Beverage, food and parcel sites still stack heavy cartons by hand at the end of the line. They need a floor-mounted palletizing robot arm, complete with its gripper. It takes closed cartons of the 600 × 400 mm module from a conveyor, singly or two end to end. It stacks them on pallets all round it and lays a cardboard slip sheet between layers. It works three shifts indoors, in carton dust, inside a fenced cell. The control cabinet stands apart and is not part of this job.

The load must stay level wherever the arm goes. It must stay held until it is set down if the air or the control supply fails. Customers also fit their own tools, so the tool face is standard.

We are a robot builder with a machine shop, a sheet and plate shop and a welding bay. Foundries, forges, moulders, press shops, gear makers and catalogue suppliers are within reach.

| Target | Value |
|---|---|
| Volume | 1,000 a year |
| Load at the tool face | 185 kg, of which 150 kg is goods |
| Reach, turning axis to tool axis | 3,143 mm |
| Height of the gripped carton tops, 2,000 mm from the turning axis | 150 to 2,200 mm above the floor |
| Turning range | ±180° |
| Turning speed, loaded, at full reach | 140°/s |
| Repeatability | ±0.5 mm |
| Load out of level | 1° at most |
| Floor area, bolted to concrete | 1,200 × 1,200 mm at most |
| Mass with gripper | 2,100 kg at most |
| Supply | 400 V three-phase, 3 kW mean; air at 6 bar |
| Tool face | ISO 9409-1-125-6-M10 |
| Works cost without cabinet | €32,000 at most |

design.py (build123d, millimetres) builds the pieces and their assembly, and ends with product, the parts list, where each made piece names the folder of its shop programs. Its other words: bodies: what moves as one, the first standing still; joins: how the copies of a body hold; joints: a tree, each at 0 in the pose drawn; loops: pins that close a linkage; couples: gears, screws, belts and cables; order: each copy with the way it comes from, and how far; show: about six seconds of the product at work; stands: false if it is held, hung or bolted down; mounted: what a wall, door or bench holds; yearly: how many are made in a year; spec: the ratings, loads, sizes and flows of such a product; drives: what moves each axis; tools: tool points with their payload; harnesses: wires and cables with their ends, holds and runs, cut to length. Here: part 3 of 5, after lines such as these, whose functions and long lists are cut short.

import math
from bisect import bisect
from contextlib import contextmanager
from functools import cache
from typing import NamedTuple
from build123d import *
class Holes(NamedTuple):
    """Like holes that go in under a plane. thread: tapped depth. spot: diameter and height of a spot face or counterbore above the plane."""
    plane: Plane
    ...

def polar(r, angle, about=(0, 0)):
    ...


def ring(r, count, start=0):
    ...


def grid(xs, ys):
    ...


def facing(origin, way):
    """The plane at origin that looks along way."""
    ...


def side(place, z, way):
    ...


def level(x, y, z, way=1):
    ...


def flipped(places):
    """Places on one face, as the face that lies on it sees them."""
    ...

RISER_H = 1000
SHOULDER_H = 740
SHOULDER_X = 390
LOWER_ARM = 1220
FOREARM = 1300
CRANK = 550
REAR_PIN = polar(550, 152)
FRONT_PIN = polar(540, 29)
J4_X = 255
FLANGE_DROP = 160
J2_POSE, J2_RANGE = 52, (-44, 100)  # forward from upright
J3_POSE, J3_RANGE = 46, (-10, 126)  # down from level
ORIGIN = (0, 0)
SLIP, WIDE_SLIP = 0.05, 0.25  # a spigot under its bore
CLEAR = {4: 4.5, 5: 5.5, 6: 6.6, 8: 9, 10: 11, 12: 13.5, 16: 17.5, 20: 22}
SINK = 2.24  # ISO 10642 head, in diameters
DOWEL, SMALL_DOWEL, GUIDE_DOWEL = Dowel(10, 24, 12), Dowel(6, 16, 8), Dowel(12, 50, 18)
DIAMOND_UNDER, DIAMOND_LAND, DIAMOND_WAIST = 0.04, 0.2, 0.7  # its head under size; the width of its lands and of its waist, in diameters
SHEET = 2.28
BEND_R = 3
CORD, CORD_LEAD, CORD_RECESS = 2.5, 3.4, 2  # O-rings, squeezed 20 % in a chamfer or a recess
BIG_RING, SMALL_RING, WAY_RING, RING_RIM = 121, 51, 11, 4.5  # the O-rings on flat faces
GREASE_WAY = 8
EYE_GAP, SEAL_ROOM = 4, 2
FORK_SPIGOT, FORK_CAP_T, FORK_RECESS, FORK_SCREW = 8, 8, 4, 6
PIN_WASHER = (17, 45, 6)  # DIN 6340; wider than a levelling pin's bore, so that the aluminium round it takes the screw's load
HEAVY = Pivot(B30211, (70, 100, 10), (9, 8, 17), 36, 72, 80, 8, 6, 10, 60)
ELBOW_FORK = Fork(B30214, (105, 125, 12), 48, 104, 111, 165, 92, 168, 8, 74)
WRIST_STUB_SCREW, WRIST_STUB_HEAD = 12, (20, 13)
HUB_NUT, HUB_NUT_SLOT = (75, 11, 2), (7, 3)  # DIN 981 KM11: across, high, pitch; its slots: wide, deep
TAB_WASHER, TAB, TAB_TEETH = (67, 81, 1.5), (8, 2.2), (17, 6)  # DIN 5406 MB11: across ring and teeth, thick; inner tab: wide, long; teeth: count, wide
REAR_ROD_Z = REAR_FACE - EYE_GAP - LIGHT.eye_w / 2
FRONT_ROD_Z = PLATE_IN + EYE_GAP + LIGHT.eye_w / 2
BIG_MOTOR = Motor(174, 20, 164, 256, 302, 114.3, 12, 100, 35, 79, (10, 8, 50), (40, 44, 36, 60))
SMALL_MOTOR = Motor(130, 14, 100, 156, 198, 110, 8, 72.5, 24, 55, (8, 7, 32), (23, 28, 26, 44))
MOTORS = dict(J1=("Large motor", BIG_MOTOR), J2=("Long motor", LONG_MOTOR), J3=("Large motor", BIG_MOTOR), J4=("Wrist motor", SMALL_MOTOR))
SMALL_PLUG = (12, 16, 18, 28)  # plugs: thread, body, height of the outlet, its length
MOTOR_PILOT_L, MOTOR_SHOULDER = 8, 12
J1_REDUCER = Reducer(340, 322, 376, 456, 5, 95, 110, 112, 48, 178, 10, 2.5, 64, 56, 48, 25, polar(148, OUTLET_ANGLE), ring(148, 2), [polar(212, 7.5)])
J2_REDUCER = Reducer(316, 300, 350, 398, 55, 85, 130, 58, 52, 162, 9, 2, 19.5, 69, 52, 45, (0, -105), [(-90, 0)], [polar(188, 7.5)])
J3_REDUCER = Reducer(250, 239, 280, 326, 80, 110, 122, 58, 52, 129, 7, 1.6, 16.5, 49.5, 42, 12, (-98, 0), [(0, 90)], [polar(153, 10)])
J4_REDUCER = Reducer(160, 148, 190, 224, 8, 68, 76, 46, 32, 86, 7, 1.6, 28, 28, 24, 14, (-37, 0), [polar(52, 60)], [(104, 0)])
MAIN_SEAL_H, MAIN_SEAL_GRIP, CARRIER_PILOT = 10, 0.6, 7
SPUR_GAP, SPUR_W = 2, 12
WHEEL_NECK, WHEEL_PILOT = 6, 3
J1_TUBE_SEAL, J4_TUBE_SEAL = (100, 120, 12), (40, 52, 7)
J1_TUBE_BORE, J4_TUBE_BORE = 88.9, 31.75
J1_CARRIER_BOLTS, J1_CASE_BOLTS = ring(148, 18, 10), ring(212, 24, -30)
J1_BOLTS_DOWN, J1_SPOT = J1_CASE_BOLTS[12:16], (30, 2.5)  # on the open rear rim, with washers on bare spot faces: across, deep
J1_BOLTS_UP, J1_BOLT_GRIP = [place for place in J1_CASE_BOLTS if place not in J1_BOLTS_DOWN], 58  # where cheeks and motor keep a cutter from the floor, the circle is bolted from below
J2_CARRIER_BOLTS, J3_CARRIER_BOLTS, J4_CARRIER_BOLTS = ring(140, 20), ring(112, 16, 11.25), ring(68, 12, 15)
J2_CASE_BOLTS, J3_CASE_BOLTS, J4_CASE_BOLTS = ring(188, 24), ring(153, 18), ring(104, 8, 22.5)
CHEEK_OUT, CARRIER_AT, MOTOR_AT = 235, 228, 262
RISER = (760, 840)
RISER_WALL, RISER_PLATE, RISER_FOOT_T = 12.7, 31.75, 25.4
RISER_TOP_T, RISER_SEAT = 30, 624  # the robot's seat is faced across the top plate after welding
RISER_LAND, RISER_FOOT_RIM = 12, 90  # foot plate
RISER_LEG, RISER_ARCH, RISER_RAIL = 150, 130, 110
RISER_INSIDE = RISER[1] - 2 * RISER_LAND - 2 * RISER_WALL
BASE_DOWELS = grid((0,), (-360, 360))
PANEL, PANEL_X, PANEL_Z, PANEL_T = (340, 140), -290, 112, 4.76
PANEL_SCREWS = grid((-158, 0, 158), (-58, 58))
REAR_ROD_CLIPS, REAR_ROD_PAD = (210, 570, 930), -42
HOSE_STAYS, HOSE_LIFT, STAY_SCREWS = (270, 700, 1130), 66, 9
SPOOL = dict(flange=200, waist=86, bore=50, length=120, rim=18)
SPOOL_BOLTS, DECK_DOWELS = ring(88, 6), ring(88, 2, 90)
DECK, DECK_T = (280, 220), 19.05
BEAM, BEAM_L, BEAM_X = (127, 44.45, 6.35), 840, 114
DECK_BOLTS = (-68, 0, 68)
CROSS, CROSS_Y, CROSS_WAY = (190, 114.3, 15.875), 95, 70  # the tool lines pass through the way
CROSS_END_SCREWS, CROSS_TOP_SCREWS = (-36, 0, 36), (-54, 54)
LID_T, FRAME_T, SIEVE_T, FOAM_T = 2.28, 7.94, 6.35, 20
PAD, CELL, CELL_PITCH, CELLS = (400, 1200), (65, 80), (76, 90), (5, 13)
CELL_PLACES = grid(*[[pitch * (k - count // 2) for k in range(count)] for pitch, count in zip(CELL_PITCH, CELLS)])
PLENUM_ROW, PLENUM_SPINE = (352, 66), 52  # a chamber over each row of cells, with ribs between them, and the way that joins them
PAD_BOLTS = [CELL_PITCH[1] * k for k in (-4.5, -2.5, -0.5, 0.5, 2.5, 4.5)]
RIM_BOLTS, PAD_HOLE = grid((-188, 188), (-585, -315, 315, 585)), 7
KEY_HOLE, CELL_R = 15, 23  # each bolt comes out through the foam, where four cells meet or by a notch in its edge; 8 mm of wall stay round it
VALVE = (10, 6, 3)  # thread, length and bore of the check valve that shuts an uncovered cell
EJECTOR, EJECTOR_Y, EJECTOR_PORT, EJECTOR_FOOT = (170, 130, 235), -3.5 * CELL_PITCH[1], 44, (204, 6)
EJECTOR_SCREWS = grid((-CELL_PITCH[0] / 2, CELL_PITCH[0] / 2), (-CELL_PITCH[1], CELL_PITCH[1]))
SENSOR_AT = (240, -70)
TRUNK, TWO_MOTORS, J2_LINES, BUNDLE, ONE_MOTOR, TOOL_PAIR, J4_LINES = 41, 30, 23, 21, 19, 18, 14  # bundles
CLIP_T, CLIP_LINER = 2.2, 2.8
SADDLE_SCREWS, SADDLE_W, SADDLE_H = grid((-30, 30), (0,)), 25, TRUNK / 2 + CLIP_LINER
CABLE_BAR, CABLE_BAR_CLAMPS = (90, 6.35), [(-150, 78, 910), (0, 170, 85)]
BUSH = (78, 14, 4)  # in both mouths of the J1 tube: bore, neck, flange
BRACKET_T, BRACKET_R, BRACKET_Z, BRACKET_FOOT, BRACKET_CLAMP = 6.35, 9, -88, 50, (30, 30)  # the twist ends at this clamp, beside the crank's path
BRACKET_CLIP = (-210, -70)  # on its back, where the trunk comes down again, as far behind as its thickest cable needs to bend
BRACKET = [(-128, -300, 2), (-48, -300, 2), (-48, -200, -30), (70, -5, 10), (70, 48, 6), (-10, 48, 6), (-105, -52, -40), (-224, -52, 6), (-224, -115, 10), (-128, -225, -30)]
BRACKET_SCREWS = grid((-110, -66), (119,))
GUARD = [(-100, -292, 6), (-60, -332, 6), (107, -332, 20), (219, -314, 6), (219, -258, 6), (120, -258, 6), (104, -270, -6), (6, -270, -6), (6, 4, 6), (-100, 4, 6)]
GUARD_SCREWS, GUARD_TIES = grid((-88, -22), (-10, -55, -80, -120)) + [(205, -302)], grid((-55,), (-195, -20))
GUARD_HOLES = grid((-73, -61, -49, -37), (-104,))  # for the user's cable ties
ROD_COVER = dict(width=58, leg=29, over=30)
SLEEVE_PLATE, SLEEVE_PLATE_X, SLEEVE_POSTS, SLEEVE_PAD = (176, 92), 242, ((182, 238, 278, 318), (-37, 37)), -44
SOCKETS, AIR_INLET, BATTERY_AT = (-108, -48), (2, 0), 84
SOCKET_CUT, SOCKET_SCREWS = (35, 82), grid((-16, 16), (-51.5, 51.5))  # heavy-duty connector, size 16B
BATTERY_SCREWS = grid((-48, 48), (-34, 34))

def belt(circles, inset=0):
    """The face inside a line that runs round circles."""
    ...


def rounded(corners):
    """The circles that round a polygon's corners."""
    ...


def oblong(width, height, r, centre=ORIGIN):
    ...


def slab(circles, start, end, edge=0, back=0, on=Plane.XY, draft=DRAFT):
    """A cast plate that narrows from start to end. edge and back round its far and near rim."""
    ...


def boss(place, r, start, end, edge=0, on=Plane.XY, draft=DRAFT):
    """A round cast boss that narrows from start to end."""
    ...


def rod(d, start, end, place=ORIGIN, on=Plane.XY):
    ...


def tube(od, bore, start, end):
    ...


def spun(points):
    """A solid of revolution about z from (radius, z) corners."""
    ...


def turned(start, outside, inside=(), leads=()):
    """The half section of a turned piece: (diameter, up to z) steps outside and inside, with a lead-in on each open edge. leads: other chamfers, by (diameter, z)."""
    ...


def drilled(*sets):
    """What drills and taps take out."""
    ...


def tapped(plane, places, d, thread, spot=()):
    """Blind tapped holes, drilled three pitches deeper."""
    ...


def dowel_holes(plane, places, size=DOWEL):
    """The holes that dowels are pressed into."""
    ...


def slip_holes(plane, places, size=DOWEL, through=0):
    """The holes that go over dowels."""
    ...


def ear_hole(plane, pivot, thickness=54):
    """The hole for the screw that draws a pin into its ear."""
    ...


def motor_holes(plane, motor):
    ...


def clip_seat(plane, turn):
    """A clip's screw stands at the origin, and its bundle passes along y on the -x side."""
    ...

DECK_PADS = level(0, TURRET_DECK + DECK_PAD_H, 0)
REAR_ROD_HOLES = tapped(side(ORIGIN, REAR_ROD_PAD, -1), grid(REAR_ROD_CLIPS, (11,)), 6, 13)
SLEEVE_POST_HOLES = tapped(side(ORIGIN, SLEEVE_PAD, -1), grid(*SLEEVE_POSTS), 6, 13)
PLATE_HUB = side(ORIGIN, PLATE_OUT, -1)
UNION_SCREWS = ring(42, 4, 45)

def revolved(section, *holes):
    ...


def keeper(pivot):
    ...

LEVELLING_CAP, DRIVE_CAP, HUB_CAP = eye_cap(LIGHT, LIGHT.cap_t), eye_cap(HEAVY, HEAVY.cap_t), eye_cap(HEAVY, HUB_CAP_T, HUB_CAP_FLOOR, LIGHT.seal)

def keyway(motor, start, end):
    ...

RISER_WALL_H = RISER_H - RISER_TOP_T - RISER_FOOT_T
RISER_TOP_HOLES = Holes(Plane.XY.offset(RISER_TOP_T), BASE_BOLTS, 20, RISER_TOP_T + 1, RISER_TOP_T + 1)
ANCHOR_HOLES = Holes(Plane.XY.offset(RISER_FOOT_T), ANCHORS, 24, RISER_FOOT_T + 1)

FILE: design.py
JACK_HOLES = Holes(Plane.XY.offset(RISER_FOOT_T), grid((-RISER[0] / 2 - 45, RISER[0] / 2 + 45), (-380, 380)), 20, RISER_FOOT_T + 1, RISER_FOOT_T + 1)  # it is levelled on screws, then grouted
RISER_DOWEL_HOLES = dowel_holes(Plane.XY.offset(RISER_TOP_T), BASE_DOWELS, GUIDE_DOWEL)
RISER_CLAMPS = Holes(Plane.XY.offset(RISER_PLATE), grid((-340, 340), (-360, 0, 360)), 9, RISER_PLATE + 1)  # for milling


def make_riser_foot():
    with BuildPart() as plate:
        with BuildSketch():
            RectangleRounded(RISER[0] + 2 * RISER_FOOT_RIM, RISER[1] + 2 * RISER_FOOT_RIM, 30)
            RectangleRounded(RISER[0] - 120, RISER[1] - 120, 40, mode=Mode.SUBTRACT)
        extrude(amount=RISER_FOOT_T)
        add(drilled(ANCHOR_HOLES, JACK_HOLES), mode=Mode.SUBTRACT)
    return plate.part


def make_riser_top():
    with BuildPart() as plate:
        with BuildSketch():
            RectangleRounded(*RISER, 20)
            RectangleRounded(440, 480, 80, mode=Mode.SUBTRACT)
        extrude(amount=RISER_PLATE)
        with BuildSketch(RISER_TOP_HOLES.plane):
            Rectangle(RISER_SEAT, RISER[1])
        extrude(amount=RISER_PLATE, mode=Mode.SUBTRACT)
        add(drilled(RISER_TOP_HOLES, RISER_DOWEL_HOLES, RISER_CLAMPS), mode=Mode.SUBTRACT)
    return plate.part


def riser_wall(width):
    """Two legs, an arch and a low rail."""
    with BuildPart() as wall:
        with BuildSketch():
            Rectangle(width, RISER_WALL_H, align=(Align.CENTER, Align.MIN))
            half, top = width / 2 - RISER_LEG, RISER_WALL_H - RISER_RAIL
            add(belt(rounded([(-half, RISER_RAIL, 30), (half, RISER_RAIL, 30), (half, top, RISER_ARCH), (-half, top, RISER_ARCH)])), mode=Mode.SUBTRACT)
        extrude(amount=RISER_WALL)
    return wall.part


def make_riser_side():
    return riser_wall(RISER[0] - 2 * RISER_LAND)


def make_riser_end():
    return riser_wall(RISER_INSIDE)


CABLE_BAR_SEATS = [clip_seat(side((y, 0), CABLE_BAR[1], 1), turn) for (_, y, _), turn in zip(CABLE_BAR_CLAMPS, (0, 90))]
CABLE_BAR_THREADS = [Holes(seat, SADDLE_SCREWS, 6, CABLE_BAR[1] + 1, CABLE_BAR[1] + 1) for seat in CABLE_BAR_SEATS]


def make_cable_bar():
    with BuildPart() as flat:
        with BuildSketch():
            Rectangle(RISER_INSIDE, CABLE_BAR[0])
        extrude(amount=CABLE_BAR[1])
        add(drilled(*CABLE_BAR_THREADS), mode=Mode.SUBTRACT)
    return flat.part

PANEL_THREADS = Holes(Plane.XY.offset(PANEL_T), [(u + x, y) for u in SOCKETS for x, y in SOCKET_SCREWS] + [(BATTERY_AT + x, y) for x, y in BATTERY_SCREWS], 4, PANEL_T + 1, PANEL_T + 1)


def make_connector_panel():
    with BuildPart() as panel:
        with BuildSketch():
            RectangleRounded(*PANEL, 8)
            with Locations(*grid(SOCKETS, (0,))):
                RectangleRounded(*SOCKET_CUT, 3, mode=Mode.SUBTRACT)
            with Locations(AIR_INLET, (BATTERY_AT, 0)):
                Circle(10.25, mode=Mode.SUBTRACT)
            with Locations(*PANEL_SCREWS):
                Circle(CLEAR[6] / 2, mode=Mode.SUBTRACT)
        extrude(amount=PANEL_T)
        add(drilled(PANEL_THREADS), mode=Mode.SUBTRACT)
    return panel.part


def bent(corners, length, thickness=SHEET, r=BEND_R):
    """A sheet section along z; corners lie in the middle of the sheet."""
    with BuildPart() as sheet:
        with BuildSketch():
            with BuildLine():
                FilletPolyline(*corners, radius=r + thickness / 2)
            trace(line_width=thickness)
        extrude(amount=length)
    return sheet.part


# The cable bracket runs along z from its front edge, with its foot on y = 0 and the clamp's face on x = 0; the rod cover has its web's inside on y = 0
BRACKET_FRONT = max(x for x, _, _ in BRACKET)
BRACKET_L, BRACKET_H = BRACKET_FRONT - min(x for x, _, _ in BRACKET), max(y for _, y, _ in BRACKET) - DECK_PADS.origin.Y
BRACKET_PLANE = Plane((BRACKET_FRONT, DECK_PADS.origin.Y, BRACKET_Z), x_dir=(0, 0, 1), z_dir=(-1, 0, 0))
BRACKET_SECTION = [(-BRACKET_FOOT, BRACKET_T / 2), (-BRACKET_T / 2, BRACKET_T / 2), (-BRACKET_T / 2, BRACKET_H)]
BRACKET_FACE, BRACKET_SOLE = (Plane(BRACKET_PLANE.location.inverse() * plane.location) for plane in (side(ORIGIN, BRACKET_Z, 1), DECK_PADS))
BRACKET_THREADS = Holes(BRACKET_FACE, [(BRACKET_CLAMP[0] + x, BRACKET_CLAMP[1]) for x, _ in SADDLE_SCREWS] + [BRACKET_CLIP], 6, BRACKET_T + 1, BRACKET_T + 1)
TIE_SLOT, TIE_SPAN = (4, 10), 24
COVER_L = REAR_ROD_CLIPS[-1] - REAR_ROD_CLIPS[0] + 2 * ROD_COVER["over"]
ROD_COVER_SECTION = [(way * ROD_COVER["width"] / 2, y) for way, y in ((-1, ROD_COVER["leg"]), (-1, -SHEET / 2), (1, -SHEET / 2), (1, ROD_COVER["leg"]))]
ROD_COVER_HOLES = [(-y, x - REAR_ROD_CLIPS[0] + ROD_COVER["over"]) for x, y in REAR_ROD_HOLES.places]


def make_cable_bracket():
    with BuildPart() as bracket:
        add(bent(BRACKET_SECTION, BRACKET_L, BRACKET_T, BRACKET_R))
        with BuildSketch(BRACKET_FACE):
            add(belt(rounded(BRACKET)))
        extrude(amount=BRACKET_FOOT + 1, both=True, mode=Mode.INTERSECT)
        with BuildSketch(BRACKET_SOLE), Locations(*BRACKET_SCREWS):
            Circle(CLEAR[8] / 2)
        extrude(amount=BRACKET_T, mode=Mode.SUBTRACT)
        add(drilled(BRACKET_THREADS), mode=Mode.SUBTRACT)
    return bracket.part


def make_cable_guard():
    with BuildPart() as guard:
        with BuildSketch():
            add(belt(rounded(GUARD)))
            with Locations(*GUARD_SCREWS):
                Circle(CLEAR[6] / 2, mode=Mode.SUBTRACT)
            with Locations(*GUARD_TIES), GridLocations(TIE_SPAN, 0, 2, 1):
                Rectangle(*TIE_SLOT, mode=Mode.SUBTRACT)
            with Locations(*GUARD_HOLES):
                Circle(2.5, mode=Mode.SUBTRACT)
        extrude(amount=SHEET)
    return guard.part


def make_sleeve_plate():
    with BuildPart() as plate:
        with BuildSketch():
            with Locations((SLEEVE_PLATE_X, 0)):
                RectangleRounded(*SLEEVE_PLATE, 6)
            with Locations(*SLEEVE_POST_HOLES.places):
                Circle(CLEAR[6] / 2, mode=Mode.SUBTRACT)
            with Locations((REAR_ROD_CLIPS[0], 0)), GridLocations(0, TIE_SPAN / 2, 1, 4):
                Rectangle(*TIE_SLOT[::-1], mode=Mode.SUBTRACT)
        extrude(amount=SHEET)
    return plate.part


def make_rod_cover():
    with BuildPart() as cover:
        add(bent(ROD_COVER_SECTION, COVER_L))
        with BuildSketch(Plane.XZ):
            with Locations(*ROD_COVER_HOLES):
                Circle(CLEAR[6] / 2)
        extrude(amount=SHEET, mode=Mode.SUBTRACT)
    return cover.part


def make_hose_stay():
    with BuildPart() as stay:
        with BuildSketch():
            with Locations((0, HOSE_LIFT / 2 + 5)):
                RectangleRounded(36, HOSE_LIFT + 34, 6)
            with GridLocations(2 * STAY_SCREWS, 0, 2, 1):
                Circle(CLEAR[6] / 2, mode=Mode.SUBTRACT)
            with Locations((0, HOSE_LIFT)), GridLocations(0, TIE_SPAN, 1, 2):
                Rectangle(*TIE_SLOT[::-1], mode=Mode.SUBTRACT)
        extrude(amount=SHEET)
    return stay.part


# The pad hangs on bolts that pass through all its plates into nuts
BEAM_PLACES = grid((-BEAM_X, BEAM_X), PAD_BOLTS)
EJECTOR_PLACES = [(x, EJECTOR_Y + y) for x, y in EJECTOR_SCREWS]
PAD_PLACES = BEAM_PLACES + EJECTOR_PLACES + RIM_BOLTS
DECK_TOP, SIEVE_UNDER = Plane.XY.offset(DECK_T), side(ORIGIN, 0, -1)
DECK_HOLES = dict(spool=Holes(DECK_TOP, SPOOL_BOLTS, 10, DECK_T + 1, DECK_T + 1), beams=Holes(DECK_TOP, grid((-BEAM_X, BEAM_X), DECK_BOLTS), CLEAR[8], DECK_T + 1),
                  plates=Holes(DECK_TOP, grid(CROSS_TOP_SCREWS, (-CROSS_Y, CROSS_Y)), CLEAR[8], DECK_T + 1),
                  sensor=Holes(DECK_TOP, [SENSOR_AT], 18, DECK_T + 1, DECK_T + 1, fine=1), dowels=dowel_holes(DECK_TOP, DECK_DOWELS))
SIEVE_HOLES = (Holes(SIEVE_UNDER, flipped(PAD_PLACES), CLEAR[6], SIEVE_T + 1, sink=round(SINK * 6, 2)), Holes(SIEVE_UNDER, CELL_PLACES, VALVE[0], SIEVE_T + 1, SIEVE_T + 1, fine=1))
BEAM_HOLES = [Holes(level(0, way * BEAM[0] / 2, BEAM_X - CROSS[0] / 2, way), grid(bolts, (0,)), CLEAR[d], BEAM[2] + 1) for way, bolts, d in ((1, DECK_BOLTS, 8), (-1, PAD_BOLTS, 6))]
WEB_HOLES = Holes(Plane.XY.offset(BEAM[2]), grid((-CROSS_Y, CROSS_Y), CROSS_END_SCREWS), CLEAR[8], BEAM[2] + 1)
CROSS_TOP = BEAM[0] / 2  # a cross plate has its origin at the channels' half height
CROSS_THREADS = [tapped(facing((way * CROSS[0] / 2, 0, 0), (way, 0, 0)), grid(CROSS_END_SCREWS, (0,)), 8, 20) for way in (1, -1)] + [tapped(level(0, CROSS_TOP, 0), grid(CROSS_TOP_SCREWS, (0,)), 8, 22)]


def make_gripper_deck():
    with BuildPart() as deck:
        with BuildSketch():
            RectangleRounded(*DECK, 10)
            with Locations((SENSOR_AT[0] - 60, SENSOR_AT[1])):
                SlotCenterToCenter(120, 44)
            Circle(SPOOL["bore"] / 2 + 5, mode=Mode.SUBTRACT)
        extrude(amount=DECK_T)
        add(drilled(*DECK_HOLES.values()), mode=Mode.SUBTRACT)
    return deck.part


def make_gripper_beam():
    height, flange, wall = BEAM
    with BuildPart() as beam:
        with BuildSketch(Plane.YZ):
            Rectangle(height, flange, align=(Align.CENTER, Align.MIN))
            with Locations((0, wall)):
                Rectangle(height - 2 * wall, flange, align=(Align.CENTER, Align.MIN), mode=Mode.SUBTRACT)
        extrude(amount=BEAM_L / 2, both=True)
        add(drilled(*BEAM_HOLES, WEB_HOLES), mode=Mode.SUBTRACT)
    return beam.part


def make_cross_plate():
    with BuildPart() as plate:
        with BuildSketch():
            with Locations((0, CROSS_TOP)):
                Rectangle(*CROSS[:2], align=(Align.CENTER, Align.MAX))
            Circle(CROSS_WAY / 2, mode=Mode.SUBTRACT)
        extrude(amount=CROSS[2] / 2, both=True)
        add(drilled(*CROSS_THREADS), mode=Mode.SUBTRACT)
    return plate.part


def pad_plate(thickness, openings):
    with BuildPart() as plate:
        with BuildSketch():
            RectangleRounded(*PAD, 10)
            with Locations(*PAD_PLACES):
                Circle(PAD_HOLE / 2, mode=Mode.SUBTRACT)
            add(openings, mode=Mode.SUBTRACT)
        extrude(amount=thickness)
    return plate.part


def make_plenum_lid():
    with BuildSketch() as port, Locations((0, EJECTOR_Y)):
        Circle(EJECTOR_PORT / 2)
    return pad_plate(LID_T, port.sketch)


def make_plenum_frame():
    with BuildSketch() as chambers:
        with GridLocations(0, CELL_PITCH[1], 1, CELLS[1]):
            RectangleRounded(*PLENUM_ROW, 10)
        Rectangle(PLENUM_SPINE, CELL_PITCH[1] * (CELLS[1] - 1))
    return pad_plate(FRAME_T, chambers.sketch)


def make_sieve_plate():
    with BuildPart() as sieve:
        with BuildSketch():
            RectangleRounded(*PAD, 10)
        extrude(amount=SIEVE_T)
        add(drilled(*SIEVE_HOLES), mode=Mode.SUBTRACT)
    return sieve.part


def make_foam_pad():
    with BuildPart() as foam:
        with BuildSketch():
            RectangleRounded(PAD[0] - 2, PAD[1] - 2, 10)
            with Locations(*CELL_PLACES):
                RectangleRounded(*CELL, CELL_R, mode=Mode.SUBTRACT)
            with Locations(*PAD_PLACES):
                Circle(KEY_HOLE / 2, mode=Mode.SUBTRACT)
            with Locations(*[(x + math.copysign(KEY_HOLE / 2, x), y) for x, y in RIM_BOLTS]):
                Rectangle(KEY_HOLE, KEY_HOLE, mode=Mode.SUBTRACT)
        extrude(amount=FOAM_T)
    return foam.part


# Bought: cycloidal reducers. The teeth of their spur stages are left undrawn

def disc_levels(size):
    """Where the two discs begin, and their thickness."""
    first, thickness = round(0.37 * size.length) + 1, round(0.16 * size.length)
    return (first, first + thickness + 1), thickness


def crank_places(size):
    return ring(size.sun_r + size.spur_r, 3)


def crank_journal(size):
    return round(0.55 * size.cam_d)


def case_bore(size):
    return 2 * size.pin_circle + 1.2


def main_seal(size):
    """The lip seal between case and carrier, in front of the main bearing."""
    return size.carrier - SLIP, size.carrier + 2 * MAIN_SEAL_H, round(0.08 * size.length)


def reducer_seal(size):
    """Its lip and its rubber jacket are drawn into what they press on."""
    land, seat, width = main_seal(size)
    return lip_seal(land - 2 * MAIN_SEAL_GRIP, seat + 2 * MAIN_SEAL_GRIP, width)


def main_bearing_levels(size):
    width = round(0.18 * size.length)
    return (CARRIER_PILOT + main_seal(size)[2] + 0.6, size.length - width - 4.1), width


def reducer_case(size, *holes):
    """The ring with its pins, its flange, the seal's seat and the shoulders of the main bearings."""
    (first, second), thickness = disc_levels(size)
    (front, back), width = main_bearing_levels(size)
    (_, seat, seal), end = main_seal(size), size.flange_to + size.nose
    with BuildPart() as case:
        add(revolved(turned(min(6, size.flange_from), [(size.spigot - SLIP, end)], [(seat, CARRIER_PILOT + seal), (case_bore(size), end)])))
        add(revolved(turned(size.flange_from, [(size.flange, size.flange_to)], [(size.spigot - 4, size.flange_to)])))
        add([tube(case_bore(size) + 2, size.carrier, *ends) for ends in ((front + width, first - 0.5), (second + thickness + 0.5, back))])
        add([rod(size.pin_d, first, second + thickness, place) for place in ring(size.pin_circle, size.pins)])
        add(drilled(*holes, slip_holes(Plane.XY.offset(size.flange_to), flipped(size.case_dowels), SMALL_DOWEL if size is J4_REDUCER else DOWEL)), mode=Mode.SUBTRACT)
    return case.part


def reducer_carrier(size, threads, dowel=DOWEL):
    """Two plates, joined by three posts that pass through the discs."""
    (first, second), thickness = disc_levels(size)
    with BuildPart() as carrier:
        add(revolved(turned(0, [(size.carrier - SLIP, main_bearing_levels(size)[0][0] - 0.1), (size.journal, first - 0.05)], [(size.bore, first - 0.05)])))
        add(revolved(turned(second + thickness + 0.05, [(size.journal, size.length - 4), (size.carrier, size.length)], [(size.bore, size.length)])))
        add([rod(size.cam_d - 2 * size.throw - 2, first - 2, size.length - 1, place) for place in ring(size.sun_r + size.spur_r, 3, 60)])
        add([rod(crank_journal(size) + 0.1, 8, size.length, place) for place in crank_places(size)], mode=Mode.SUBTRACT)
        add([rod(GREASE_WAY, 0, size.length, size.way), rod(WAY_RING + RING_RIM, 0, CORD_RECESS, size.way)], mode=Mode.SUBTRACT)
        add(drilled(threads, slip_holes(CARRIER_FACE, flipped(size.carrier_dowels), dowel)), mode=Mode.SUBTRACT)
    return carrier.part


def reducer_disc(size):
    """A disc with one lobe fewer than the case has pins."""
    def point(t):
        centre = Vector(polar(size.pin_circle, t)) - Vector(polar(size.throw, size.pins * t))
        out = Vector(polar(size.pin_circle, t)) - Vector(polar(size.throw * size.pins, size.pins * t))
        return centre - out.normalized() * (size.pin_d / 2 + 0.3)
    step = 360 / (size.pins - 1)
    arcs = [Edge.make_three_point_arc(*[point(step * (k + part)) for part in parts]) for k in range(size.pins - 1) for parts in ((-0.14, 0, 0.14), (0.14, 0.5, 0.86))]
    with BuildPart() as disc:
        with BuildSketch():
            add(Face(Wire(arcs)))
            Circle(size.bore / 2 + size.throw + 1, mode=Mode.SUBTRACT)
            with PolarLocations(size.sun_r + size.spur_r, 6):
                Circle(size.cam_d / 2 + 0.05, mode=Mode.SUBTRACT)
            with Locations(size.way, -Vector(size.way)):
                Circle(GREASE_WAY / 2, mode=Mode.SUBTRACT)
        extrude(amount=disc_levels(size)[1])
    return disc.part


def reducer_crank(size):
    """A crankshaft with two opposed eccentrics and its spur gear."""
    levels, thickness = disc_levels(size)
    with BuildPart() as shaft:
        add(rod(crank_journal(size), 8.2, size.length + SPUR_GAP))
        add([rod(size.cam_d, z, z + thickness, (way * size.throw, 0)) for z, way in zip(levels, (1, -1))])
        add(rod(size.cam_d + 2 * size.throw + 1, levels[0] + thickness + 0.05, levels[1] - 0.05))
        add(rod(2 * size.spur_r - 0.6, size.length + SPUR_GAP, size.length + SPUR_GAP + SPUR_W))
    return shaft.part


def reducer_bearing(size):
    width = main_bearing_levels(size)[1]
    return revolved(turned(0, [(case_bore(size), width)], [(size.journal + 0.1, width)]))


def input_gear(size):
    """The long input gear of a shoulder reducer, bored for the motor's shaft."""
    start, shaft_end, end = CARRIER_AT - MOTOR_AT + MOTOR_SHOULDER, CARRIER_AT - MOTOR_AT + BIG_MOTOR.shaft_l, size.length + SPUR_GAP + SPUR_W
    with BuildPart() as shaft:
        revolve(turned(start, [(size.bore - 5, shaft_end + 9), (26, end - SPUR_W), (2 * size.sun_r - 0.6, end)], [(BIG_MOTOR.shaft, shaft_end + 1), (CLEAR[8], end)]), Axis.Z)
        add(keyway(BIG_MOTOR, start, shaft_end), mode=Mode.SUBTRACT)
    return shaft.part


def sleeve_threads(size, sleeve, screws):
    depth = sleeve[2] - WHEEL_PILOT - size.length - SPUR_GAP - SPUR_W - 1
    return Holes(Plane.XY.offset(sleeve[2] - WHEEL_PILOT), screws[1], screws[0], depth, depth)


def centre_sleeve(size, sleeve, screws):
    """The hollow input gear of J1 and J4, with a flange for the centre gear."""
    flange, bore, end = sleeve
    spur = size.length + SPUR_GAP
    return revolved(turned(size.length - 20, [(size.bore - 0.1, spur - 1.8), (2 * size.sun_r - 0.6, spur + SPUR_W + 1), (flange, end - WHEEL_PILOT), (bore + 10 - 2 * SLIP, end)], [(bore, end)]), sleeve_threads(size, sleeve, screws))


CARRIER_FACE = side(ORIGIN, 0, -1)
CARRIER_THREADS = dict(J1=Holes(CARRIER_FACE, J1_CARRIER_BOLTS, 16, 29, 29), J2=Holes(CARRIER_FACE, J2_CARRIER_BOLTS, 16, 28, 28),
                       J3=Holes(CARRIER_FACE, J3_CARRIER_BOLTS, 12, 23, 23), J4=Holes(CARRIER_FACE, J4_CARRIER_BOLTS, 8, 16, 16))
CASE_HOLES = dict(J1=Holes(Plane.XY.offset(J1_REDUCER.flange_to), J1_BOLTS_DOWN, 16, 28, 28),
                  **{axis: Holes(side(ORIGIN, size.flange_from, -1), bolts, CLEAR[d], size.flange_to - size.flange_from + 0.1)
                     for axis, size, bolts, d in (("J2", J2_REDUCER, J2_CASE_BOLTS, 12), ("J3", J3_REDUCER, J3_CASE_BOLTS, 12), ("J4", J4_REDUCER, J4_CASE_BOLTS, 8))})
J1_CASE_BORES = Holes(side(ORIGIN, J1_REDUCER.flange_to - J1_BOLT_GRIP, -1), flipped(J1_BOLTS_UP), CLEAR[16], J1_BOLT_GRIP + 0.1, spot=(26, J1_REDUCER.flange_to - J1_BOLT_GRIP))


# Bought: servomotors, with the flange on z = 0, the shaft toward -z and the sockets toward +x

def motor_stack(motor):
    """Inside a motor: the bore of its housing, where the stator begins and ends, where the brake begins, and the bearings' diameters."""
    return motor.square - 14, motor.flange_t + 10, motor.stack, motor.stack + 10, (motor.shaft + 10, motor.shaft + 40)


def sockets(motor):
    """The mouths of the power socket, and of the M12 sockets of encoder and brake."""
    mouths = (motor.square / 2 + 18, motor.body - 32), (0.36 * motor.square + 12, motor.length - 15), (motor.square / 2 + 16, motor.flange_t + 22)
    return [Plane((reach, 0, z), x_dir=(0, 0, -1), z_dir=(1, 0, 0)) for reach, z in mouths]


def octagon(across):
    return Face(Wire.make_polygon(ring(across / 2 / math.cos(math.pi / 8), 8, 22.5)))


def cap_screw_places(motor):
    return ring(0.43 * motor.square, 4, 67.5)


def motor_housing(motor):
    bore, _, _, _, bearing = motor_stack(motor)
    with BuildPart() as housing:
        with BuildSketch() as flange:
            Rectangle(motor.square, motor.square)
            chamfer(flange.vertices(), motor.screw)
            with PolarLocations(motor.screw_r, 4, 45):
                Circle(CLEAR[motor.screw] / 2, mode=Mode.SUBTRACT)
        extrude(amount=motor.flange_t)
        extrude(octagon(motor.square - 2), motor.body)
        add(revolved(turned(-MOTOR_PILOT_L, [(motor.pilot - SLIP, 2)])))
        for socket, d in zip(sockets(motor)[::2], (motor.plug[0], SMALL_PLUG[0])):
            add(slab(oblong(d + 16, d + 16, 4), -22, -12, on=socket, draft=0))
            add(rod(d, -12, 0, on=socket))
        add([cap_screw(4, 16).moved(Pos(*place, motor.body + 12)) for place in cap_screw_places(motor)])
        add([rod(bore, motor.flange_t, motor.body - 16), rod(bearing[1], 4, motor.body - 2), rod(bearing[0] + 1, -MOTOR_PILOT_L, motor.body)], mode=Mode.SUBTRACT)
    return housing.part


def motor_stator(motor):
    bore, start, end, _, _ = motor_stack(motor)
    with BuildPart() as stator:
        add(tube(bore, 0.6 * bore + 2, start + 12, end - 12))
        with Locations((0, 0, (start + end) / 2)), PolarLocations(0.39 * bore, 12):
            Box(0.13 * bore, 0.15 * bore, end - start)  # coils
    return stator.part


def key_place(motor):
    """The floor of the shaft's DIN 6885 keyway."""
    return Plane((motor.shaft / 2 + 3 - motor.key[1], 0, -(motor.shaft_l + MOTOR_SHOULDER) / 2), x_dir=(0, 0, 1), z_dir=(1, 0, 0))


def parallel_key(motor, fit=0):
    with BuildPart() as key:
        with BuildSketch():
            SlotOverall(motor.key[2], motor.key[0] + fit)
        extrude(amount=motor.key[1])
    return key.part


def shaft_thread(motor):
    return Holes(side(ORIGIN, -motor.shaft_l, -1), [ORIGIN], 8, 25, 25)


def motor_rotor(motor):
    bore, start, end, _, bearing = motor_stack(motor)
    with BuildPart() as rotor:
        revolve(turned(-motor.shaft_l, [(motor.shaft, -MOTOR_SHOULDER), (bearing[0] - 0.1, 18.1), (bearing[0] + 6, start + 12), (0.6 * bore, end - 12),
                                        (bearing[0] + 6, motor.body - 16.1), (bearing[0] - 0.1, motor.body - 2), (12, motor.body + 12)]), Axis.Z)
        add([parallel_key(motor, -0.03).moved(key_place(motor).location), *drilled(shaft_thread(motor))], mode=Mode.SUBTRACT)  # keyway P9
    return rotor.part


def ball_bearing(bore, od, width):
    with BuildPart() as bearing:
        revolve(turned(0, [(od, width)], [(bore, width)], {(d, z): 0.4 for d in (od, bore) for z in (0, width)}), Axis.Z)
        add([tube(0.7 * od + 0.3 * bore, 0.3 * od + 0.7 * bore, z, z + 0.6) for z in (0, width - 0.6)], mode=Mode.SUBTRACT)
    return bearing.part


def bearing_ring(size, outer):
    """One ring of a deep groove bearing; the balls go with the inner one."""
    bore, od, width = size
    middle, ball = (od + bore) / 4, 0.14 * (od - bore)
    with BuildPart() as race:
        if outer:
            add(tube(od, 2 * middle + 1.2 * ball, 0, width))
            with Locations((0, 0, width / 2)):
                Torus(middle, ball + 0.05, mode=Mode.SUBTRACT)
        else:
            add(tube(2 * middle - 1.2 * ball, bore, 0, width))
            with Locations((0, 0, width / 2)), PolarLocations(middle, 16):
                Sphere(ball)
    return race.part


def motor_brake(motor):
    bore, _, _, start, bearing = motor_stack(motor)
    return revolved(turned(start, [(bore - 16, start + 8), (bore - 30, start + 12), (bore, motor.body - 16)], [(bearing[0] + 7, motor.body - 16)]))


def motor_encoder(motor):
    with BuildPart() as encoder:
        add(tube(0.44 * motor.square, 13, motor.body, motor.body + 14))
        add(rod(0.44 * motor.square, motor.body + 14, motor.body + 17))
        with Locations((0, 0, motor.body + 18)), GridLocations(18, 18, 2, 2):
            Box(10, 10, 2)
    return encoder.part


def encoder_cap(motor):
    a = motor.square
    with BuildPart() as cap:
        extrude(octagon(a - 2).moved(Pos(0, 0, motor.body)), 16)
        chamfer(cap.edges().group_by(Axis.Z)[-1], 4)
        add(slab(oblong(0.62 * a, 0.54 * a, 12, (0.05 * a, 0)), motor.body + 10, motor.length, 5))
        add(rod(12, -16, 0, on=sockets(motor)[1]))
        add(rod(0.44 * a + 2, motor.body, motor.length - 8), mode=Mode.SUBTRACT)
        add(drilled(Holes(Plane.XY.offset(motor.body + 12), cap_screw_places(motor), CLEAR[4], 13, spot=(8, 5))), mode=Mode.SUBTRACT)
    return cap.part


def angled_plug(thread, d, rise, length):
    with BuildPart() as plug:
        revolve(turned(-9, [(d + 2, 4), (d, rise + d / 2)], [(thread, 0), (0, rise + d / 2)]), Axis.Z)
        add(rod(d - 3, 0, length, on=Plane((0, 0, rise), z_dir=(1, 0, 0))))
    return plug.part


# Bought: standard parts

HEADS = {4: (7, 3), 5: (8.5, 4), 6: (10, 5), 8: (13, 6), 10: (16, 8), 12: (18, 10), 16: (24, 14), 20: (30, 17)}


def hexagon(across, start, end):
    return Solid.extrude(Face(Wire.make_polygon([(x, y, start) for x, y in ring(across / math.sqrt(3), 6)])), (0, 0, end - start))


@cache
def cap_screw(d, length):
    """ISO 4762"""
    head, key = HEADS[d]
    with BuildPart() as screw:
        add(spun([(0, -length), (d / 2 - 0.6, -length), (d / 2, 0.6 - length), (d / 2, 0), (head / 2, 0), (head / 2, 0.9 * d), (0.44 * head, d), (0, d)]))
        add(hexagon(key, 0.45 * d, d), mode=Mode.SUBTRACT)
    return screw.part


@cache
def sunk_screw(d, length):
    """ISO 10642"""
    with BuildPart() as screw:
        add(spun([(0, -length), (d / 2 - 0.6, -length), (d / 2, 0.6 - length), (d / 2, (1 - SINK) * d / 2), (SINK * d / 2, 0), (0, 0)]))
        add(hexagon({5: 3, 6: 4, 8: 5}[d], -0.4 * d, 0), mode=Mode.SUBTRACT)
    return screw.part


def hex_nut(d, across, height):
    with BuildPart() as nut:
        add(hexagon(across, 0, height))
        Hole(d / 2)
    return nut.part


def locking_nut(d, across, body, height):
    """ISO 7040"""
    with BuildPart() as nut:
        add([hexagon(across, 0, body), boss(ORIGIN, 0.47 * across, body, height, draft=20)])
        Hole(d / 2)
    return nut.part


def make_check_valve():
    d, length, bore = VALVE
    with BuildPart() as valve:
        add(tube(d, bore, -length, 0))
        add(hexagon(5, -2.5, 0), mode=Mode.SUBTRACT)
    return valve.part


def washer(bore, od, thickness):
    """A flat washer or shim."""
    with BuildPart() as ring_part:
        add(tube(od, bore, 0, thickness))
    return ring_part.part


def dowel_pin(size):
    return revolved(turned(0, [(size.d + 0.01, size.length)]))


def diamond_pin(size):
    """Its two lands lie on y, so that it gives way along x."""
    d, land, waist = size.d, DIAMOND_LAND * size.d / 2, DIAMOND_WAIST * size.d / 2
    with BuildPart() as pin:
        revolve(turned(0, [(d + 0.01, size.sunk), (d - DIAMOND_UNDER, size.length)], leads={(d + 0.01, size.sunk): 0}), Axis.Z)
        with BuildSketch(Plane.XY.offset(size.sunk)):
            Circle(d)
            Polygon((waist, 0), (land, d / 2), (-land, d / 2), (-waist, 0), (-land, -d / 2), (land, -d / 2), mode=Mode.SUBTRACT)
        extrude(amount=size.length, mode=Mode.SUBTRACT)
    return pin.part


def raceway(bearing, z, outer):
    """The radius of a taper bearing's raceway at z from the cup's back."""
    return (bearing.bore + bearing.od) / 4 + (z - bearing.width / 2) * (0.28 if outer else 0.22) + (0.52 if outer else -0.5) * bearing.roller


def taper_cup(bearing):
    with BuildPart() as cup:
        add(spun([(raceway(bearing, 0, True) + 0.05, 0), (bearing.od / 2 - 1, 0), (bearing.od / 2, 1), (bearing.od / 2, bearing.cup), (raceway(bearing, bearing.cup, True) + 0.05, bearing.cup)]))
    return cup.part


def taper_cone(bearing):
    """The inner ring with its rollers."""
    start, rib, r = bearing.width - bearing.cone, bearing.width - 0.19 * bearing.cone, bearing.bore / 2
    shoulder = raceway(bearing, rib, False) + 0.35 * bearing.roller
    with BuildPart() as cone:
        add(spun([(r, start), (raceway(bearing, start, False) + 0.6, start), (raceway(bearing, rib, False) + 0.6, rib), (shoulder, rib), (shoulder, bearing.width), (r + 1, bearing.width), (r, bearing.width - 1)]))
        with Locations((0, 0, bearing.width / 2)), PolarLocations((bearing.bore + bearing.od) / 4, 18), Locations(Rot(0, 14, 0)):
            Cone(0.47 * bearing.roller, 0.51 * bearing.roller, 0.5 * bearing.cone)
    return cone.part


def lip_seal(d, od, width):
    """DIN 3760 A, open toward +z."""
    r, h = d / 2, (od - d) / 2
    with BuildPart() as seal:
        add(spun([(r + a * h, b * width) for a, b in ((0.25, 0), (0.93, 0), (1, 0.1), (1, 1), (0.75, 1), (0.72, 0.3), (0.4, 0.3), (0.42, 0.9), (0.22, 0.95), (0, 0.72))]))
    return seal.part


def make_lock_nut():
    """DIN 981"""
    (od, height, _), r = HUB_NUT, HEAVY.bearing.bore / 2
    with BuildPart() as nut:
        add(spun([(r, 0), (od / 2 - 4, 0), (od / 2, 2.3), (od / 2, height), (r, height)]))
        with PolarLocations(od / 2, 4):
            Box(2 * HUB_NUT_SLOT[1], HUB_NUT_SLOT[0], 3 * height, mode=Mode.SUBTRACT)
    return nut.part


def make_tab_washer():
    """DIN 5406, as it is fitted: the inner tab lies in the shaft's slot, and the first tooth is bent up into a slot of the nut."""
    (rim, across, thickness), (count, width), r = TAB_WASHER, TAB_TEETH, HEAVY.bearing.bore / 2
    corner, bend = (Align.MIN, Align.CENTER, Align.MIN), HUB_NUT[0] / 2 - HUB_NUT_SLOT[1] + 0.1
    rise = ((across - rim) / 2 + 1) * math.tan(math.radians(25))
    with BuildPart() as lock:
        with BuildSketch():
            Circle(rim / 2)
            with PolarLocations(r, count):
                Rectangle(across / 2 - r, width, align=corner[:2])
            Circle(r + 0.1, mode=Mode.SUBTRACT)
            with Locations((r - TAB[1], 0)):
                Rectangle(2 * TAB[1], TAB[0], align=corner[:2])
            with Locations((bend, 0)):
                Rectangle(width, width, align=corner[:2], mode=Mode.SUBTRACT)
        extrude(amount=thickness + rise)
        add(spun([(0, 0), (rim / 2, 0), (across / 2 + 1, rise), (across / 2 + 1, rise + thickness), (rim / 2, thickness), (0, thickness)]), mode=Mode.INTERSECT)
        with Locations((bend, 0, thickness / 2)):
            Box(thickness, width, across / 2 - bend, align=corner)
    return lock.part


def o_ring(d):
    """In its chamfer or recess under z = 0, round a diameter d."""
    with BuildPart() as cord:
        with Locations((0, 0, -0.4 * CORD)):
            Torus(d / 2 + 0.4 * CORD, CORD / 2)
    return cord.part


def make_grease_nipple():
    """DIN 71412 A, M10 x 1"""
    with BuildPart() as nipple:
        add(spun([(0, -5.5), (5, -5.5), (5, 0), (3, 3), (2.45, 4.4), (2.45, 5.8), (3.25, 6.8), (3.25, 7.9), (1.6, 10.5), (0, 10.5)]))
        add(hexagon(11, 0, 3))
    return nipple.part


def make_grease_plug():
    """DIN 906, M10 x 1"""
    with BuildPart() as plug:
        add(rod(10, -8, 0))
        add(hexagon(5, -4, 0), mode=Mode.SUBTRACT)
    return plug.part


def buffer(d, height, stud, stud_l):
    with BuildPart() as pad:
        add(boss(ORIGIN, d / 2, 0, height, 5))
        add(rod(stud, -stud_l, 0))
    return pad.part


def clip_axis(d):
    """Where the bundle lies in a P-clip, from its screw."""
    return -d / 2 - CLIP_LINER - 6, 0, d / 2 + CLIP_LINER


def p_clip(d):
    x, _, z = clip_axis(d)
    with BuildPart() as clip:
        with BuildSketch(Plane.XZ):
            with Locations((x, 0)):
                Rectangle(7.5 - x, CLIP_T, align=(Align.MIN, Align.MIN))
            with Locations((x, z)):
                Circle(z - 0.1)
                Circle(d / 2, mode=Mode.SUBTRACT)
        extrude(amount=7.5, both=True)
        Hole(3.2)
    return clip.part


def make_saddle_clamp():
    with BuildPart() as clamp:
        with BuildSketch(Plane.XZ):
            Rectangle(2 * SADDLE_SCREWS[1][0] + 14, CLIP_T, align=(Align.CENTER, Align.MIN))
            with Locations((0, SADDLE_H)):
                Circle(SADDLE_H - 0.1)
                Circle(TRUNK / 2, mode=Mode.SUBTRACT)
        extrude(amount=SADDLE_W / 2, both=True)
        with Locations(*SADDLE_SCREWS):
            Hole(3.2)
    return clamp.part


def make_tube_bush():
    bore, neck, flange = BUSH
    with BuildPart() as bush:
        add([tube(J1_TUBE_BORE + SLIP, bore, -neck, 0), tube(J1_TUBE_SEAL[0], bore, 0, flange)])
        fillet(bush.edges().group_by(Axis.Z)[-1].sort_by(SortBy.LENGTH)[0], 8)
    return bush.part


def standoff(length):
    with BuildPart() as post:
        add([hexagon(10, 0, length), rod(6, -10, 0)])
        add(rod(6, length - 13, length), mode=Mode.SUBTRACT)
    return post.part


def make_grommet():
    return revolved(turned(-11, [(24.5, -8.2), (22, -1.9), (28, 1)], [(J4_LINES + 1, 1)]))


def make_panel_socket():
    """A rectangular heavy-duty bulkhead housing with its insert."""
    with BuildPart() as socket:
        add(slab(oblong(43, 113, 4), 0, 4, draft=0))
        add(slab(oblong(42, 93, 5), 4, 28, 2, draft=0))
        add(slab(oblong(34, 80, 3), -18, 0, draft=0))
        add(slab(oblong(34, 84, 3), 12, 28, draft=0), mode=Mode.SUBTRACT)
        with Locations(*SOCKET_SCREWS):
            Hole(CLEAR[4] / 2)
    return socket.part


def make_battery_box():
    with BuildPart() as box:
        add(slab(oblong(108, 80, 6), 0, 4, draft=0))
        add(slab(oblong(76, 70, 12), 4, 62, 5))
        add(rod(18, -10, 0))
        with Locations(*BATTERY_SCREWS):
            Hole(CLEAR[4] / 2)
    return box.part


def make_air_inlet():
    with BuildPart() as union:
        add([hexagon(24, 0, 6), rod(19, 6, 20), rod(20, -22, 0)])
        add(rod(12, 2, 20), mode=Mode.SUBTRACT)
    return union.part


UNION_AIR, UNION_SIGNAL = (50, 0, 110), (44, 0, 84)


def make_union_stator():
    with BuildPart() as stator:
        revolve(turned(0, [(100, 8), (68, 124)], [(40, 10), (52, 22), (40, 96), (0, 124)]), Axis.Z)
        add([rod(d, 25, x, on=Plane((0, y, z), z_dir=(1, 0, 0))) for d, (x, y, z) in ((19, UNION_AIR), (16, UNION_SIGNAL))])
        with Locations(*UNION_SCREWS):
            Hole(CLEAR[6] / 2)
    return stator.part


def make_union_rotor():
    """It hangs in the union's own bearing. Its neck floats in the J4 tube, which turns it by the driving pin."""
    with BuildPart() as rotor:
        revolve(turned(-26, [(31, -5), (39.9, 10.1), (51.9, 21.9), (39.9, 95.8)]), Axis.Z)
        add(rod(6, 0, 19.5, on=Plane((0, 0, -10), z_dir=(1, 0, 0))))
    return rotor.part


EJECTOR_AIR, EJECTOR_SIGNAL, EJECTOR_SENSOR = (-14, EJECTOR[1] / 2 + 14, 50), (16, EJECTOR[1] / 2 + 10, 50), (68, 48, EJECTOR[2] + 10)


def make_vacuum_generator():
    with BuildPart() as unit:
        add(slab(oblong(EJECTOR[0], EJECTOR_FOOT[0], 8), 0, EJECTOR_FOOT[1], draft=0))
        add(slab(oblong(*EJECTOR[:2], 8), EJECTOR_FOOT[1], EJECTOR[2], 6, draft=0))
        add([rod(d, -20, 0, on=Plane(at, z_dir=way)) for d, at, way in ((19, EJECTOR_AIR, (0, 1, 0)), (16, EJECTOR_SIGNAL, (0, 1, 0)), (16, EJECTOR_SENSOR, (0, 0, 1)))])
        add([rod(EJECTOR_PORT, 0, 40), tube(SMALL_RING + 6.5, SMALL_RING - 0.5, 0, CORD_RECESS)], mode=Mode.SUBTRACT)
        with Locations((0, 0, EJECTOR[2])), GridLocations(16, 0, 8, 1):
            Box(6, 80, 6, mode=Mode.SUBTRACT)  # silencer
        with Locations(*EJECTOR_SCREWS):
            Hole(CLEAR[6] / 2)
    return unit.part


def make_sheet_sensor():
    with BuildPart() as sensor:
        add([rod(18, -55, 0), hexagon(24, 0, 4), rod(16, 4, 14)])
    return sensor.part


# Where the links stand

def link(place, angle=0, z=0, offset=ORIGIN):
    """A side frame at a place (x, height) of the arm's plane."""
    x, y = polar(1, angle)
    return Plane((place[0] + offset[0], -z, place[1] + offset[1]), x_dir=(x, 0, y), z_dir=(0, -1, 0)).location


ARM_ANGLE, CRANK_ANGLE = 90 - J2_POSE, 180 - J3_POSE
SHOULDER_AT = (SHOULDER_X, RISER_H + SHOULDER_H)
ELBOW_AT = polar(LOWER_ARM, ARM_ANGLE, SHOULDER_AT)
WRIST_AT = polar(FOREARM, -J3_POSE, ELBOW_AT)

FRAMES = {
    "base": Pos(0, 0, RISER_H),
    "turret": link((0, SHOULDER_AT[1])),
    "lower arm": link(SHOULDER_AT, ARM_ANGLE),
    "crank": link(SHOULDER_AT, CRANK_ANGLE),
    "drive rod": link(polar(CRANK, CRANK_ANGLE, SHOULDER_AT), ARM_ANGLE),
    "forearm": link(ELBOW_AT, -J3_POSE),
    "elbow plate": link(ELBOW_AT),
    "rear rod": link(SHOULDER_AT, ARM_ANGLE, REAR_ROD_Z, REAR_PIN),
    "front rod": link(ELBOW_AT, -J3_POSE, FRONT_ROD_Z, FRONT_PIN),
    "wrist": link(WRIST_AT),
    "tool": Pos(WRIST_AT[0] + J4_X, 0, WRIST_AT[1] - FLANGE_DROP)}
UPRIGHT, ACROSS = [0, 0, 1], [0, 1, 0]
PLACES, BODIES, ORDER, JOINS, JOINTS, LOOPS, COUPLES, DRIVES = {}, {body: [] for body in FRAMES}, [], [], [], [], [], []


def on(body, plane):
    return FRAMES[body] * plane.location


def up(z):
    return Pos(0, 0, z)


def over(z=0):
    """At z, and turned over."""
    return Pos(0, 0, z) * Rot(180, 0, 0)


def point(frame, *at):
    return [round(v, 3) + 0 for v in (frame * Pos(*at)).position]


def heading(frame, way=UPRIGHT):
    return [round(v, 6) + 0 for v in (frame * Pos(*way)).position - frame.position]


def copy(name, body, place):
    PLACES.setdefault(name, []).append(place)
    BODIES.setdefault(body, []).append(f"{name}-{len(PLACES[name])}")
    return BODIES[body][-1]


def step(names, frame, travel, way=UPRIGHT):
    ORDER.append({"put": names, "from": heading(frame, way), "travel": travel})
    return names


def put(name, body, place, travel, way=UPRIGHT, into=None, by="press"):
    """One copy, which comes along a way of its own frame."""
    made = step([copy(name, body, place)], place, travel, way)[0]
    if into:
        JOINS.append([made, into, by])
    return made


def screws(body, seats, d, length, kind="Screw", singly=False):
    names = [copy(f"{kind} M{d}x{length}", body, seat) for seat in seats]
    for together in [[name] for name in names] if singly else [names]:
        step(together, seats[0], length + 5)


def bolt(body, frame, holes, length, lift=0, singly=False):
    """A screw in each of these holes."""
    d = holes.d if holes.thread else next(size for size, clear in CLEAR.items() if clear == holes.d)
    screws(body, [frame * seat for seat in holes.seats(lift)], d, length, "Sunk screw" if holes.sink else "Screw", singly)


@contextmanager
def bench(name, frame, travel, way=UPRIGHT):
    """What is put inside is built aside, and then fitted as one."""
    first = len(ORDER)
    yield
    ORDER[first:] = [{"group": name, "steps": ORDER[first:]}]
    step(["@" + name], frame, travel, way)


def hinge(name, parent, body, frame, axis=ACROSS, **more):
    JOINTS.append({"name": name, "type": "hinge", "on": parent, "moves": body, "at": point(frame), "axis": axis, **more})


def main_joint(axis):
    return next(joint for joint in JOINTS if joint["name"] == axis)


def geared(follows, drive, ratio, between, unit=True):
    COUPLES.append({"follows": follows, "drive": drive, "ratio": ratio, "between": between, **({"unit": True} if unit else {})})


# Sub-assemblies

DOWN = [0, 0, -1]


def seal_name(size):
    return "Seal {}x{}x{}".format(*size)


def shim_name(bearing):
    return f"Shim {bearing.abut[0]}x{bearing.od}"


def grease(body, nipples=(), plugs=()):
    for name, ports in (("Grease nipple", nipples), ("Grease plug", plugs)):
        for seat in (seat for port in ports for seat in port.seats()):
            put(name, body, FRAMES[body] * seat, 12)


def dowels(body, frame, holes, into, size=DOWEL):
    """Pins, pressed into these holes. The last is a diamond pin, which gives way toward the joint's middle."""
    (*others, last), (x, y) = holes.seats(-size.sunk), holes.places[-1]
    for seat in others:
        put(f"Dowel {size.d}x{size.length}", body, frame * seat, size.length, into=into)
    put(f"Diamond pin {size.d}x{size.length}", body, frame * last * Rot(0, 0, math.degrees(math.atan2(y, x))), size.length, into=into)


def fit_taper(bearing, place, way, travel, inner, outer):
    """Gives the cone and the cup."""
    return step([copy(f"Cone {bearing.name}", inner, place), copy(f"Cup {bearing.name}", outer, place)], place, travel, way)


def fit_pin(pivot, body, casting, ear):
    put("Drive pin" if pivot is HEAVY else "Levelling pin", body, on(body, ear), pivot.root + pivot.reach + 5, into=casting)
    hole = ear_hole(ear, pivot)
    if pivot is HEAVY:
        bolt(body, FRAMES[body], hole, 35)
    else:
        put("Pin washer", body, on(body, hole.plane), 45)
        bolt(body, FRAMES[body], hole, 40, PIN_WASHER[2])


def line_eye(pivot, inner, body, casting, eye):
    """On the bench, an eye takes its inner bearing and the seal that keeps it in."""
    frame = on(body, eye) * up(-pivot.reach)
    JOINS.append([fit_taper(pivot.bearing, frame * over(pivot.inner_cup), UPRIGHT, 50, inner, body)[1], casting, "press"])
    put(seal_name(pivot.seal), body, frame * up(EYE_GAP), 30, DOWN, casting)


def close_eye(pivot, inner, body, casting, eye):
    """On its pin, it takes spacer, outer bearing, keeper and cap. The hollow elbow shaft has a lock nut with its tab washer for a keeper."""
    kind, holes, length = ("Drive", DRIVE_CAP[1], 20) if pivot is HEAVY else ("Levelling", LEVELLING_CAP[1], 16)
    frame, travel = on(body, eye) * up(-pivot.reach), pivot.reach + 20
    clamp = on(inner, facing((FRAMES[inner].inverse() * frame * up(pivot.clamp_at)).position, tuple(eye.z_dir)))
    put(f"{kind} spacer", inner, frame * up(pivot.collar + pivot.bearing.cone), travel)
    JOINS.append([fit_taper(pivot.bearing, frame * up(pivot.outer_cup), UPRIGHT, travel, inner, body)[1], casting, "press"])
    if eye is PLATE_HUB:
        put("Tab washer", inner, clamp, 40)
        put(f"Lock nut M{pivot.bearing.bore}", inner, clamp * up(TAB_WASHER[2]), 40)
        kind, holes, length = "Hub", HUB_CAP[1], 25
    else:
        put(f"{kind} keeper", inner, clamp, 30)
        bolt(inner, clamp, keeper(pivot)[1], 25 if pivot is HEAVY else 20)
    put(f"{kind} cap", body, on(body, eye), 40)
    bolt(body, on(body, eye), holes, length)


def fit_lug(fork, stub, body, casting, lug, cap, holes):
    """A stub goes through a lug into the forearm; seal, taper bearing, shim and cap follow."""
    frame = on(body, lug) * up(-fork.outside)
    hub = on("forearm", side((0 if fork is ELBOW_FORK else FOREARM, 0), 0, round(lug.z_dir.Z)))
    shaft = put(stub, "forearm", hub, 130)
    if fork is ELBOW_FORK:
        JOINS.append([shaft, "Forearm-1", "press"])
    else:
        screws("forearm", [hub * up(fork.stub_end - WRIST_STUB_HEAD[1])], WRIST_STUB_SCREW, 100)
    put(seal_name(fork.seal), body, frame * up(fork.cone_at - SEAL_ROOM - fork.seal[2] - 1), 170, into=casting)
    JOINS.append([fit_taper(fork.bearing, frame * over(fork.outside - FORK_SPIGOT), DOWN, 170, "forearm", body)[0], shaft, "press"])
    put(shim_name(fork.bearing), body, frame * up(fork.outside - FORK_SPIGOT), 130)
    put(cap, body, on(body, lug), 130)
    bolt(body, on(body, lug), holes, 20)


def fit_reducer(axis, size, frame, way, travel, carrier_body, case_body, turned_by=0, hollow=False):
    """A reducer as it is bought. Its cranks turn once for each pin that passes, and swing the two discs. Gives the first crank."""
    joint = main_joint(axis)
    line, phase, turns = joint["axis"], size.pins * turned_by, size.pins if case_body == joint["moves"] else -size.pins
    parts = [copy(f"{axis} reducer case", case_body, frame * Rot(0, 0, turned_by)), copy(f"{axis} reducer carrier", carrier_body, frame)]
    parts += [copy(f"{axis} main bearing", case_body, frame * up(z)) for z in main_bearing_levels(size)[0]] + [copy(f"{axis} main seal", case_body, frame * up(CARRIER_PILOT))]
    shafts = [frame * Pos(*place) * Rot(0, 0, phase) for place in crank_places(size)]
    cranks, discs = [], []
    for k, shaft in enumerate(shafts, 1):
        cranks.append(copy(f"{axis} crankshaft", f"{axis} crankshaft {k}", shaft))
        hinge(f"{axis} crankshaft {k}", carrier_body, f"{axis} crankshaft {k}", shaft, line)
    for k, (z, throw) in enumerate(zip(disc_levels(size)[0], (size.throw, -size.throw)), 1):
        discs.append(copy(f"{axis} cycloid disc", f"{axis} disc {k}", frame * Pos(*polar(throw, phase), z) * Rot(0, 0, 180 * (k - 1))))
        hinge(f"{axis} disc {k}", f"{axis} crankshaft 1", f"{axis} disc {k}", shafts[0] * Pos(throw, 0, z), line, range=sorted(-turns * end for end in joint["range"]))
        geared(f"{axis} disc {k}", axis, -turns, [discs[-1], parts[0]])
    for k, crank in enumerate(cranks, 1):
        geared(f"{axis} crankshaft {k}", f"{axis} disc 1", -1, [crank, discs[0]])
    if hollow:
        parts.append(copy(f"{axis} input sleeve", f"{axis} centre gear", frame))
        hinge(f"{axis} centre gear", case_body, f"{axis} centre gear", frame * up(size.length), line)
        geared(f"{axis} centre gear", f"{axis} crankshaft 1", -size.spur_r / size.sun_r - 1 / size.pins, [parts[-1], cranks[0]])
    step(parts + cranks + discs, frame, travel, way)
    put(f"O-ring {WAY_RING}", carrier_body, frame * Pos(*size.way, CORD_RECESS), 10, DOWN)
    return cranks[0]


def fit_centre_gear(axis, frame, body, gears, sleeve, holes, length):
    seat, wheel = frame * up(sleeve[2] - WHEEL_PILOT), f"{axis} centre gear"
    gear_copy = put(wheel, wheel, seat, 120)
    bolt(wheel, seat, holes, length)
    neck = seat * up(gears["width"] + WHEEL_NECK)
    inner, _ = step([copy(f"{axis} gear bearing inner", wheel, neck), copy(f"{axis} gear bearing outer", body, neck)], neck, 80)
    JOINS.append([inner, gear_copy, "press"])


@contextmanager
def motor_with_gear(axis, body, turned_by=0, travel=130):
    """A motor takes its key, gear and O-ring on the bench, and is then bolted on. Gives the frame of its shaft."""
    (kind, motor), frame, rotor = MOTORS[axis], MOTOR_FRAMES[axis], f"{axis} rotor"
    shaft = frame * Rot(0, 0, turned_by)
    with bench(f"{axis} motor", frame, travel):
        parts = MOTOR_PARTS[axis] = [copy(f"{kind} {part}", body, frame) for part in ("housing", "cap", "brake", "encoder", "stator")] + [copy(f"{kind} rotor", rotor, shaft)]
        step(parts + [copy(f"{kind} bearing", body, frame * up(z)) for z in (4, motor.body - 16)], frame, 50)
        put("Key {}x{}x{}".format(*motor.key), rotor, shaft * key_place(motor).location, 15, into=parts[-1])
        put(f"O-ring {motor.pilot:.0f}", body, frame, 90, DOWN)
        yield shaft
    bolt(body, frame, motor_holes(Plane.XY, motor), 25 if motor is SMALL_MOTOR else 40, motor.flange_t)
    hinge(rotor, body, rotor, frame, main_joint(axis)["axis"])
    rated, peak, speed = RATINGS[axis]
    DRIVES.append({"joint": axis, "by": parts[-2:], "rated": rated, "peak": peak, "speed": speed, "brake": True})
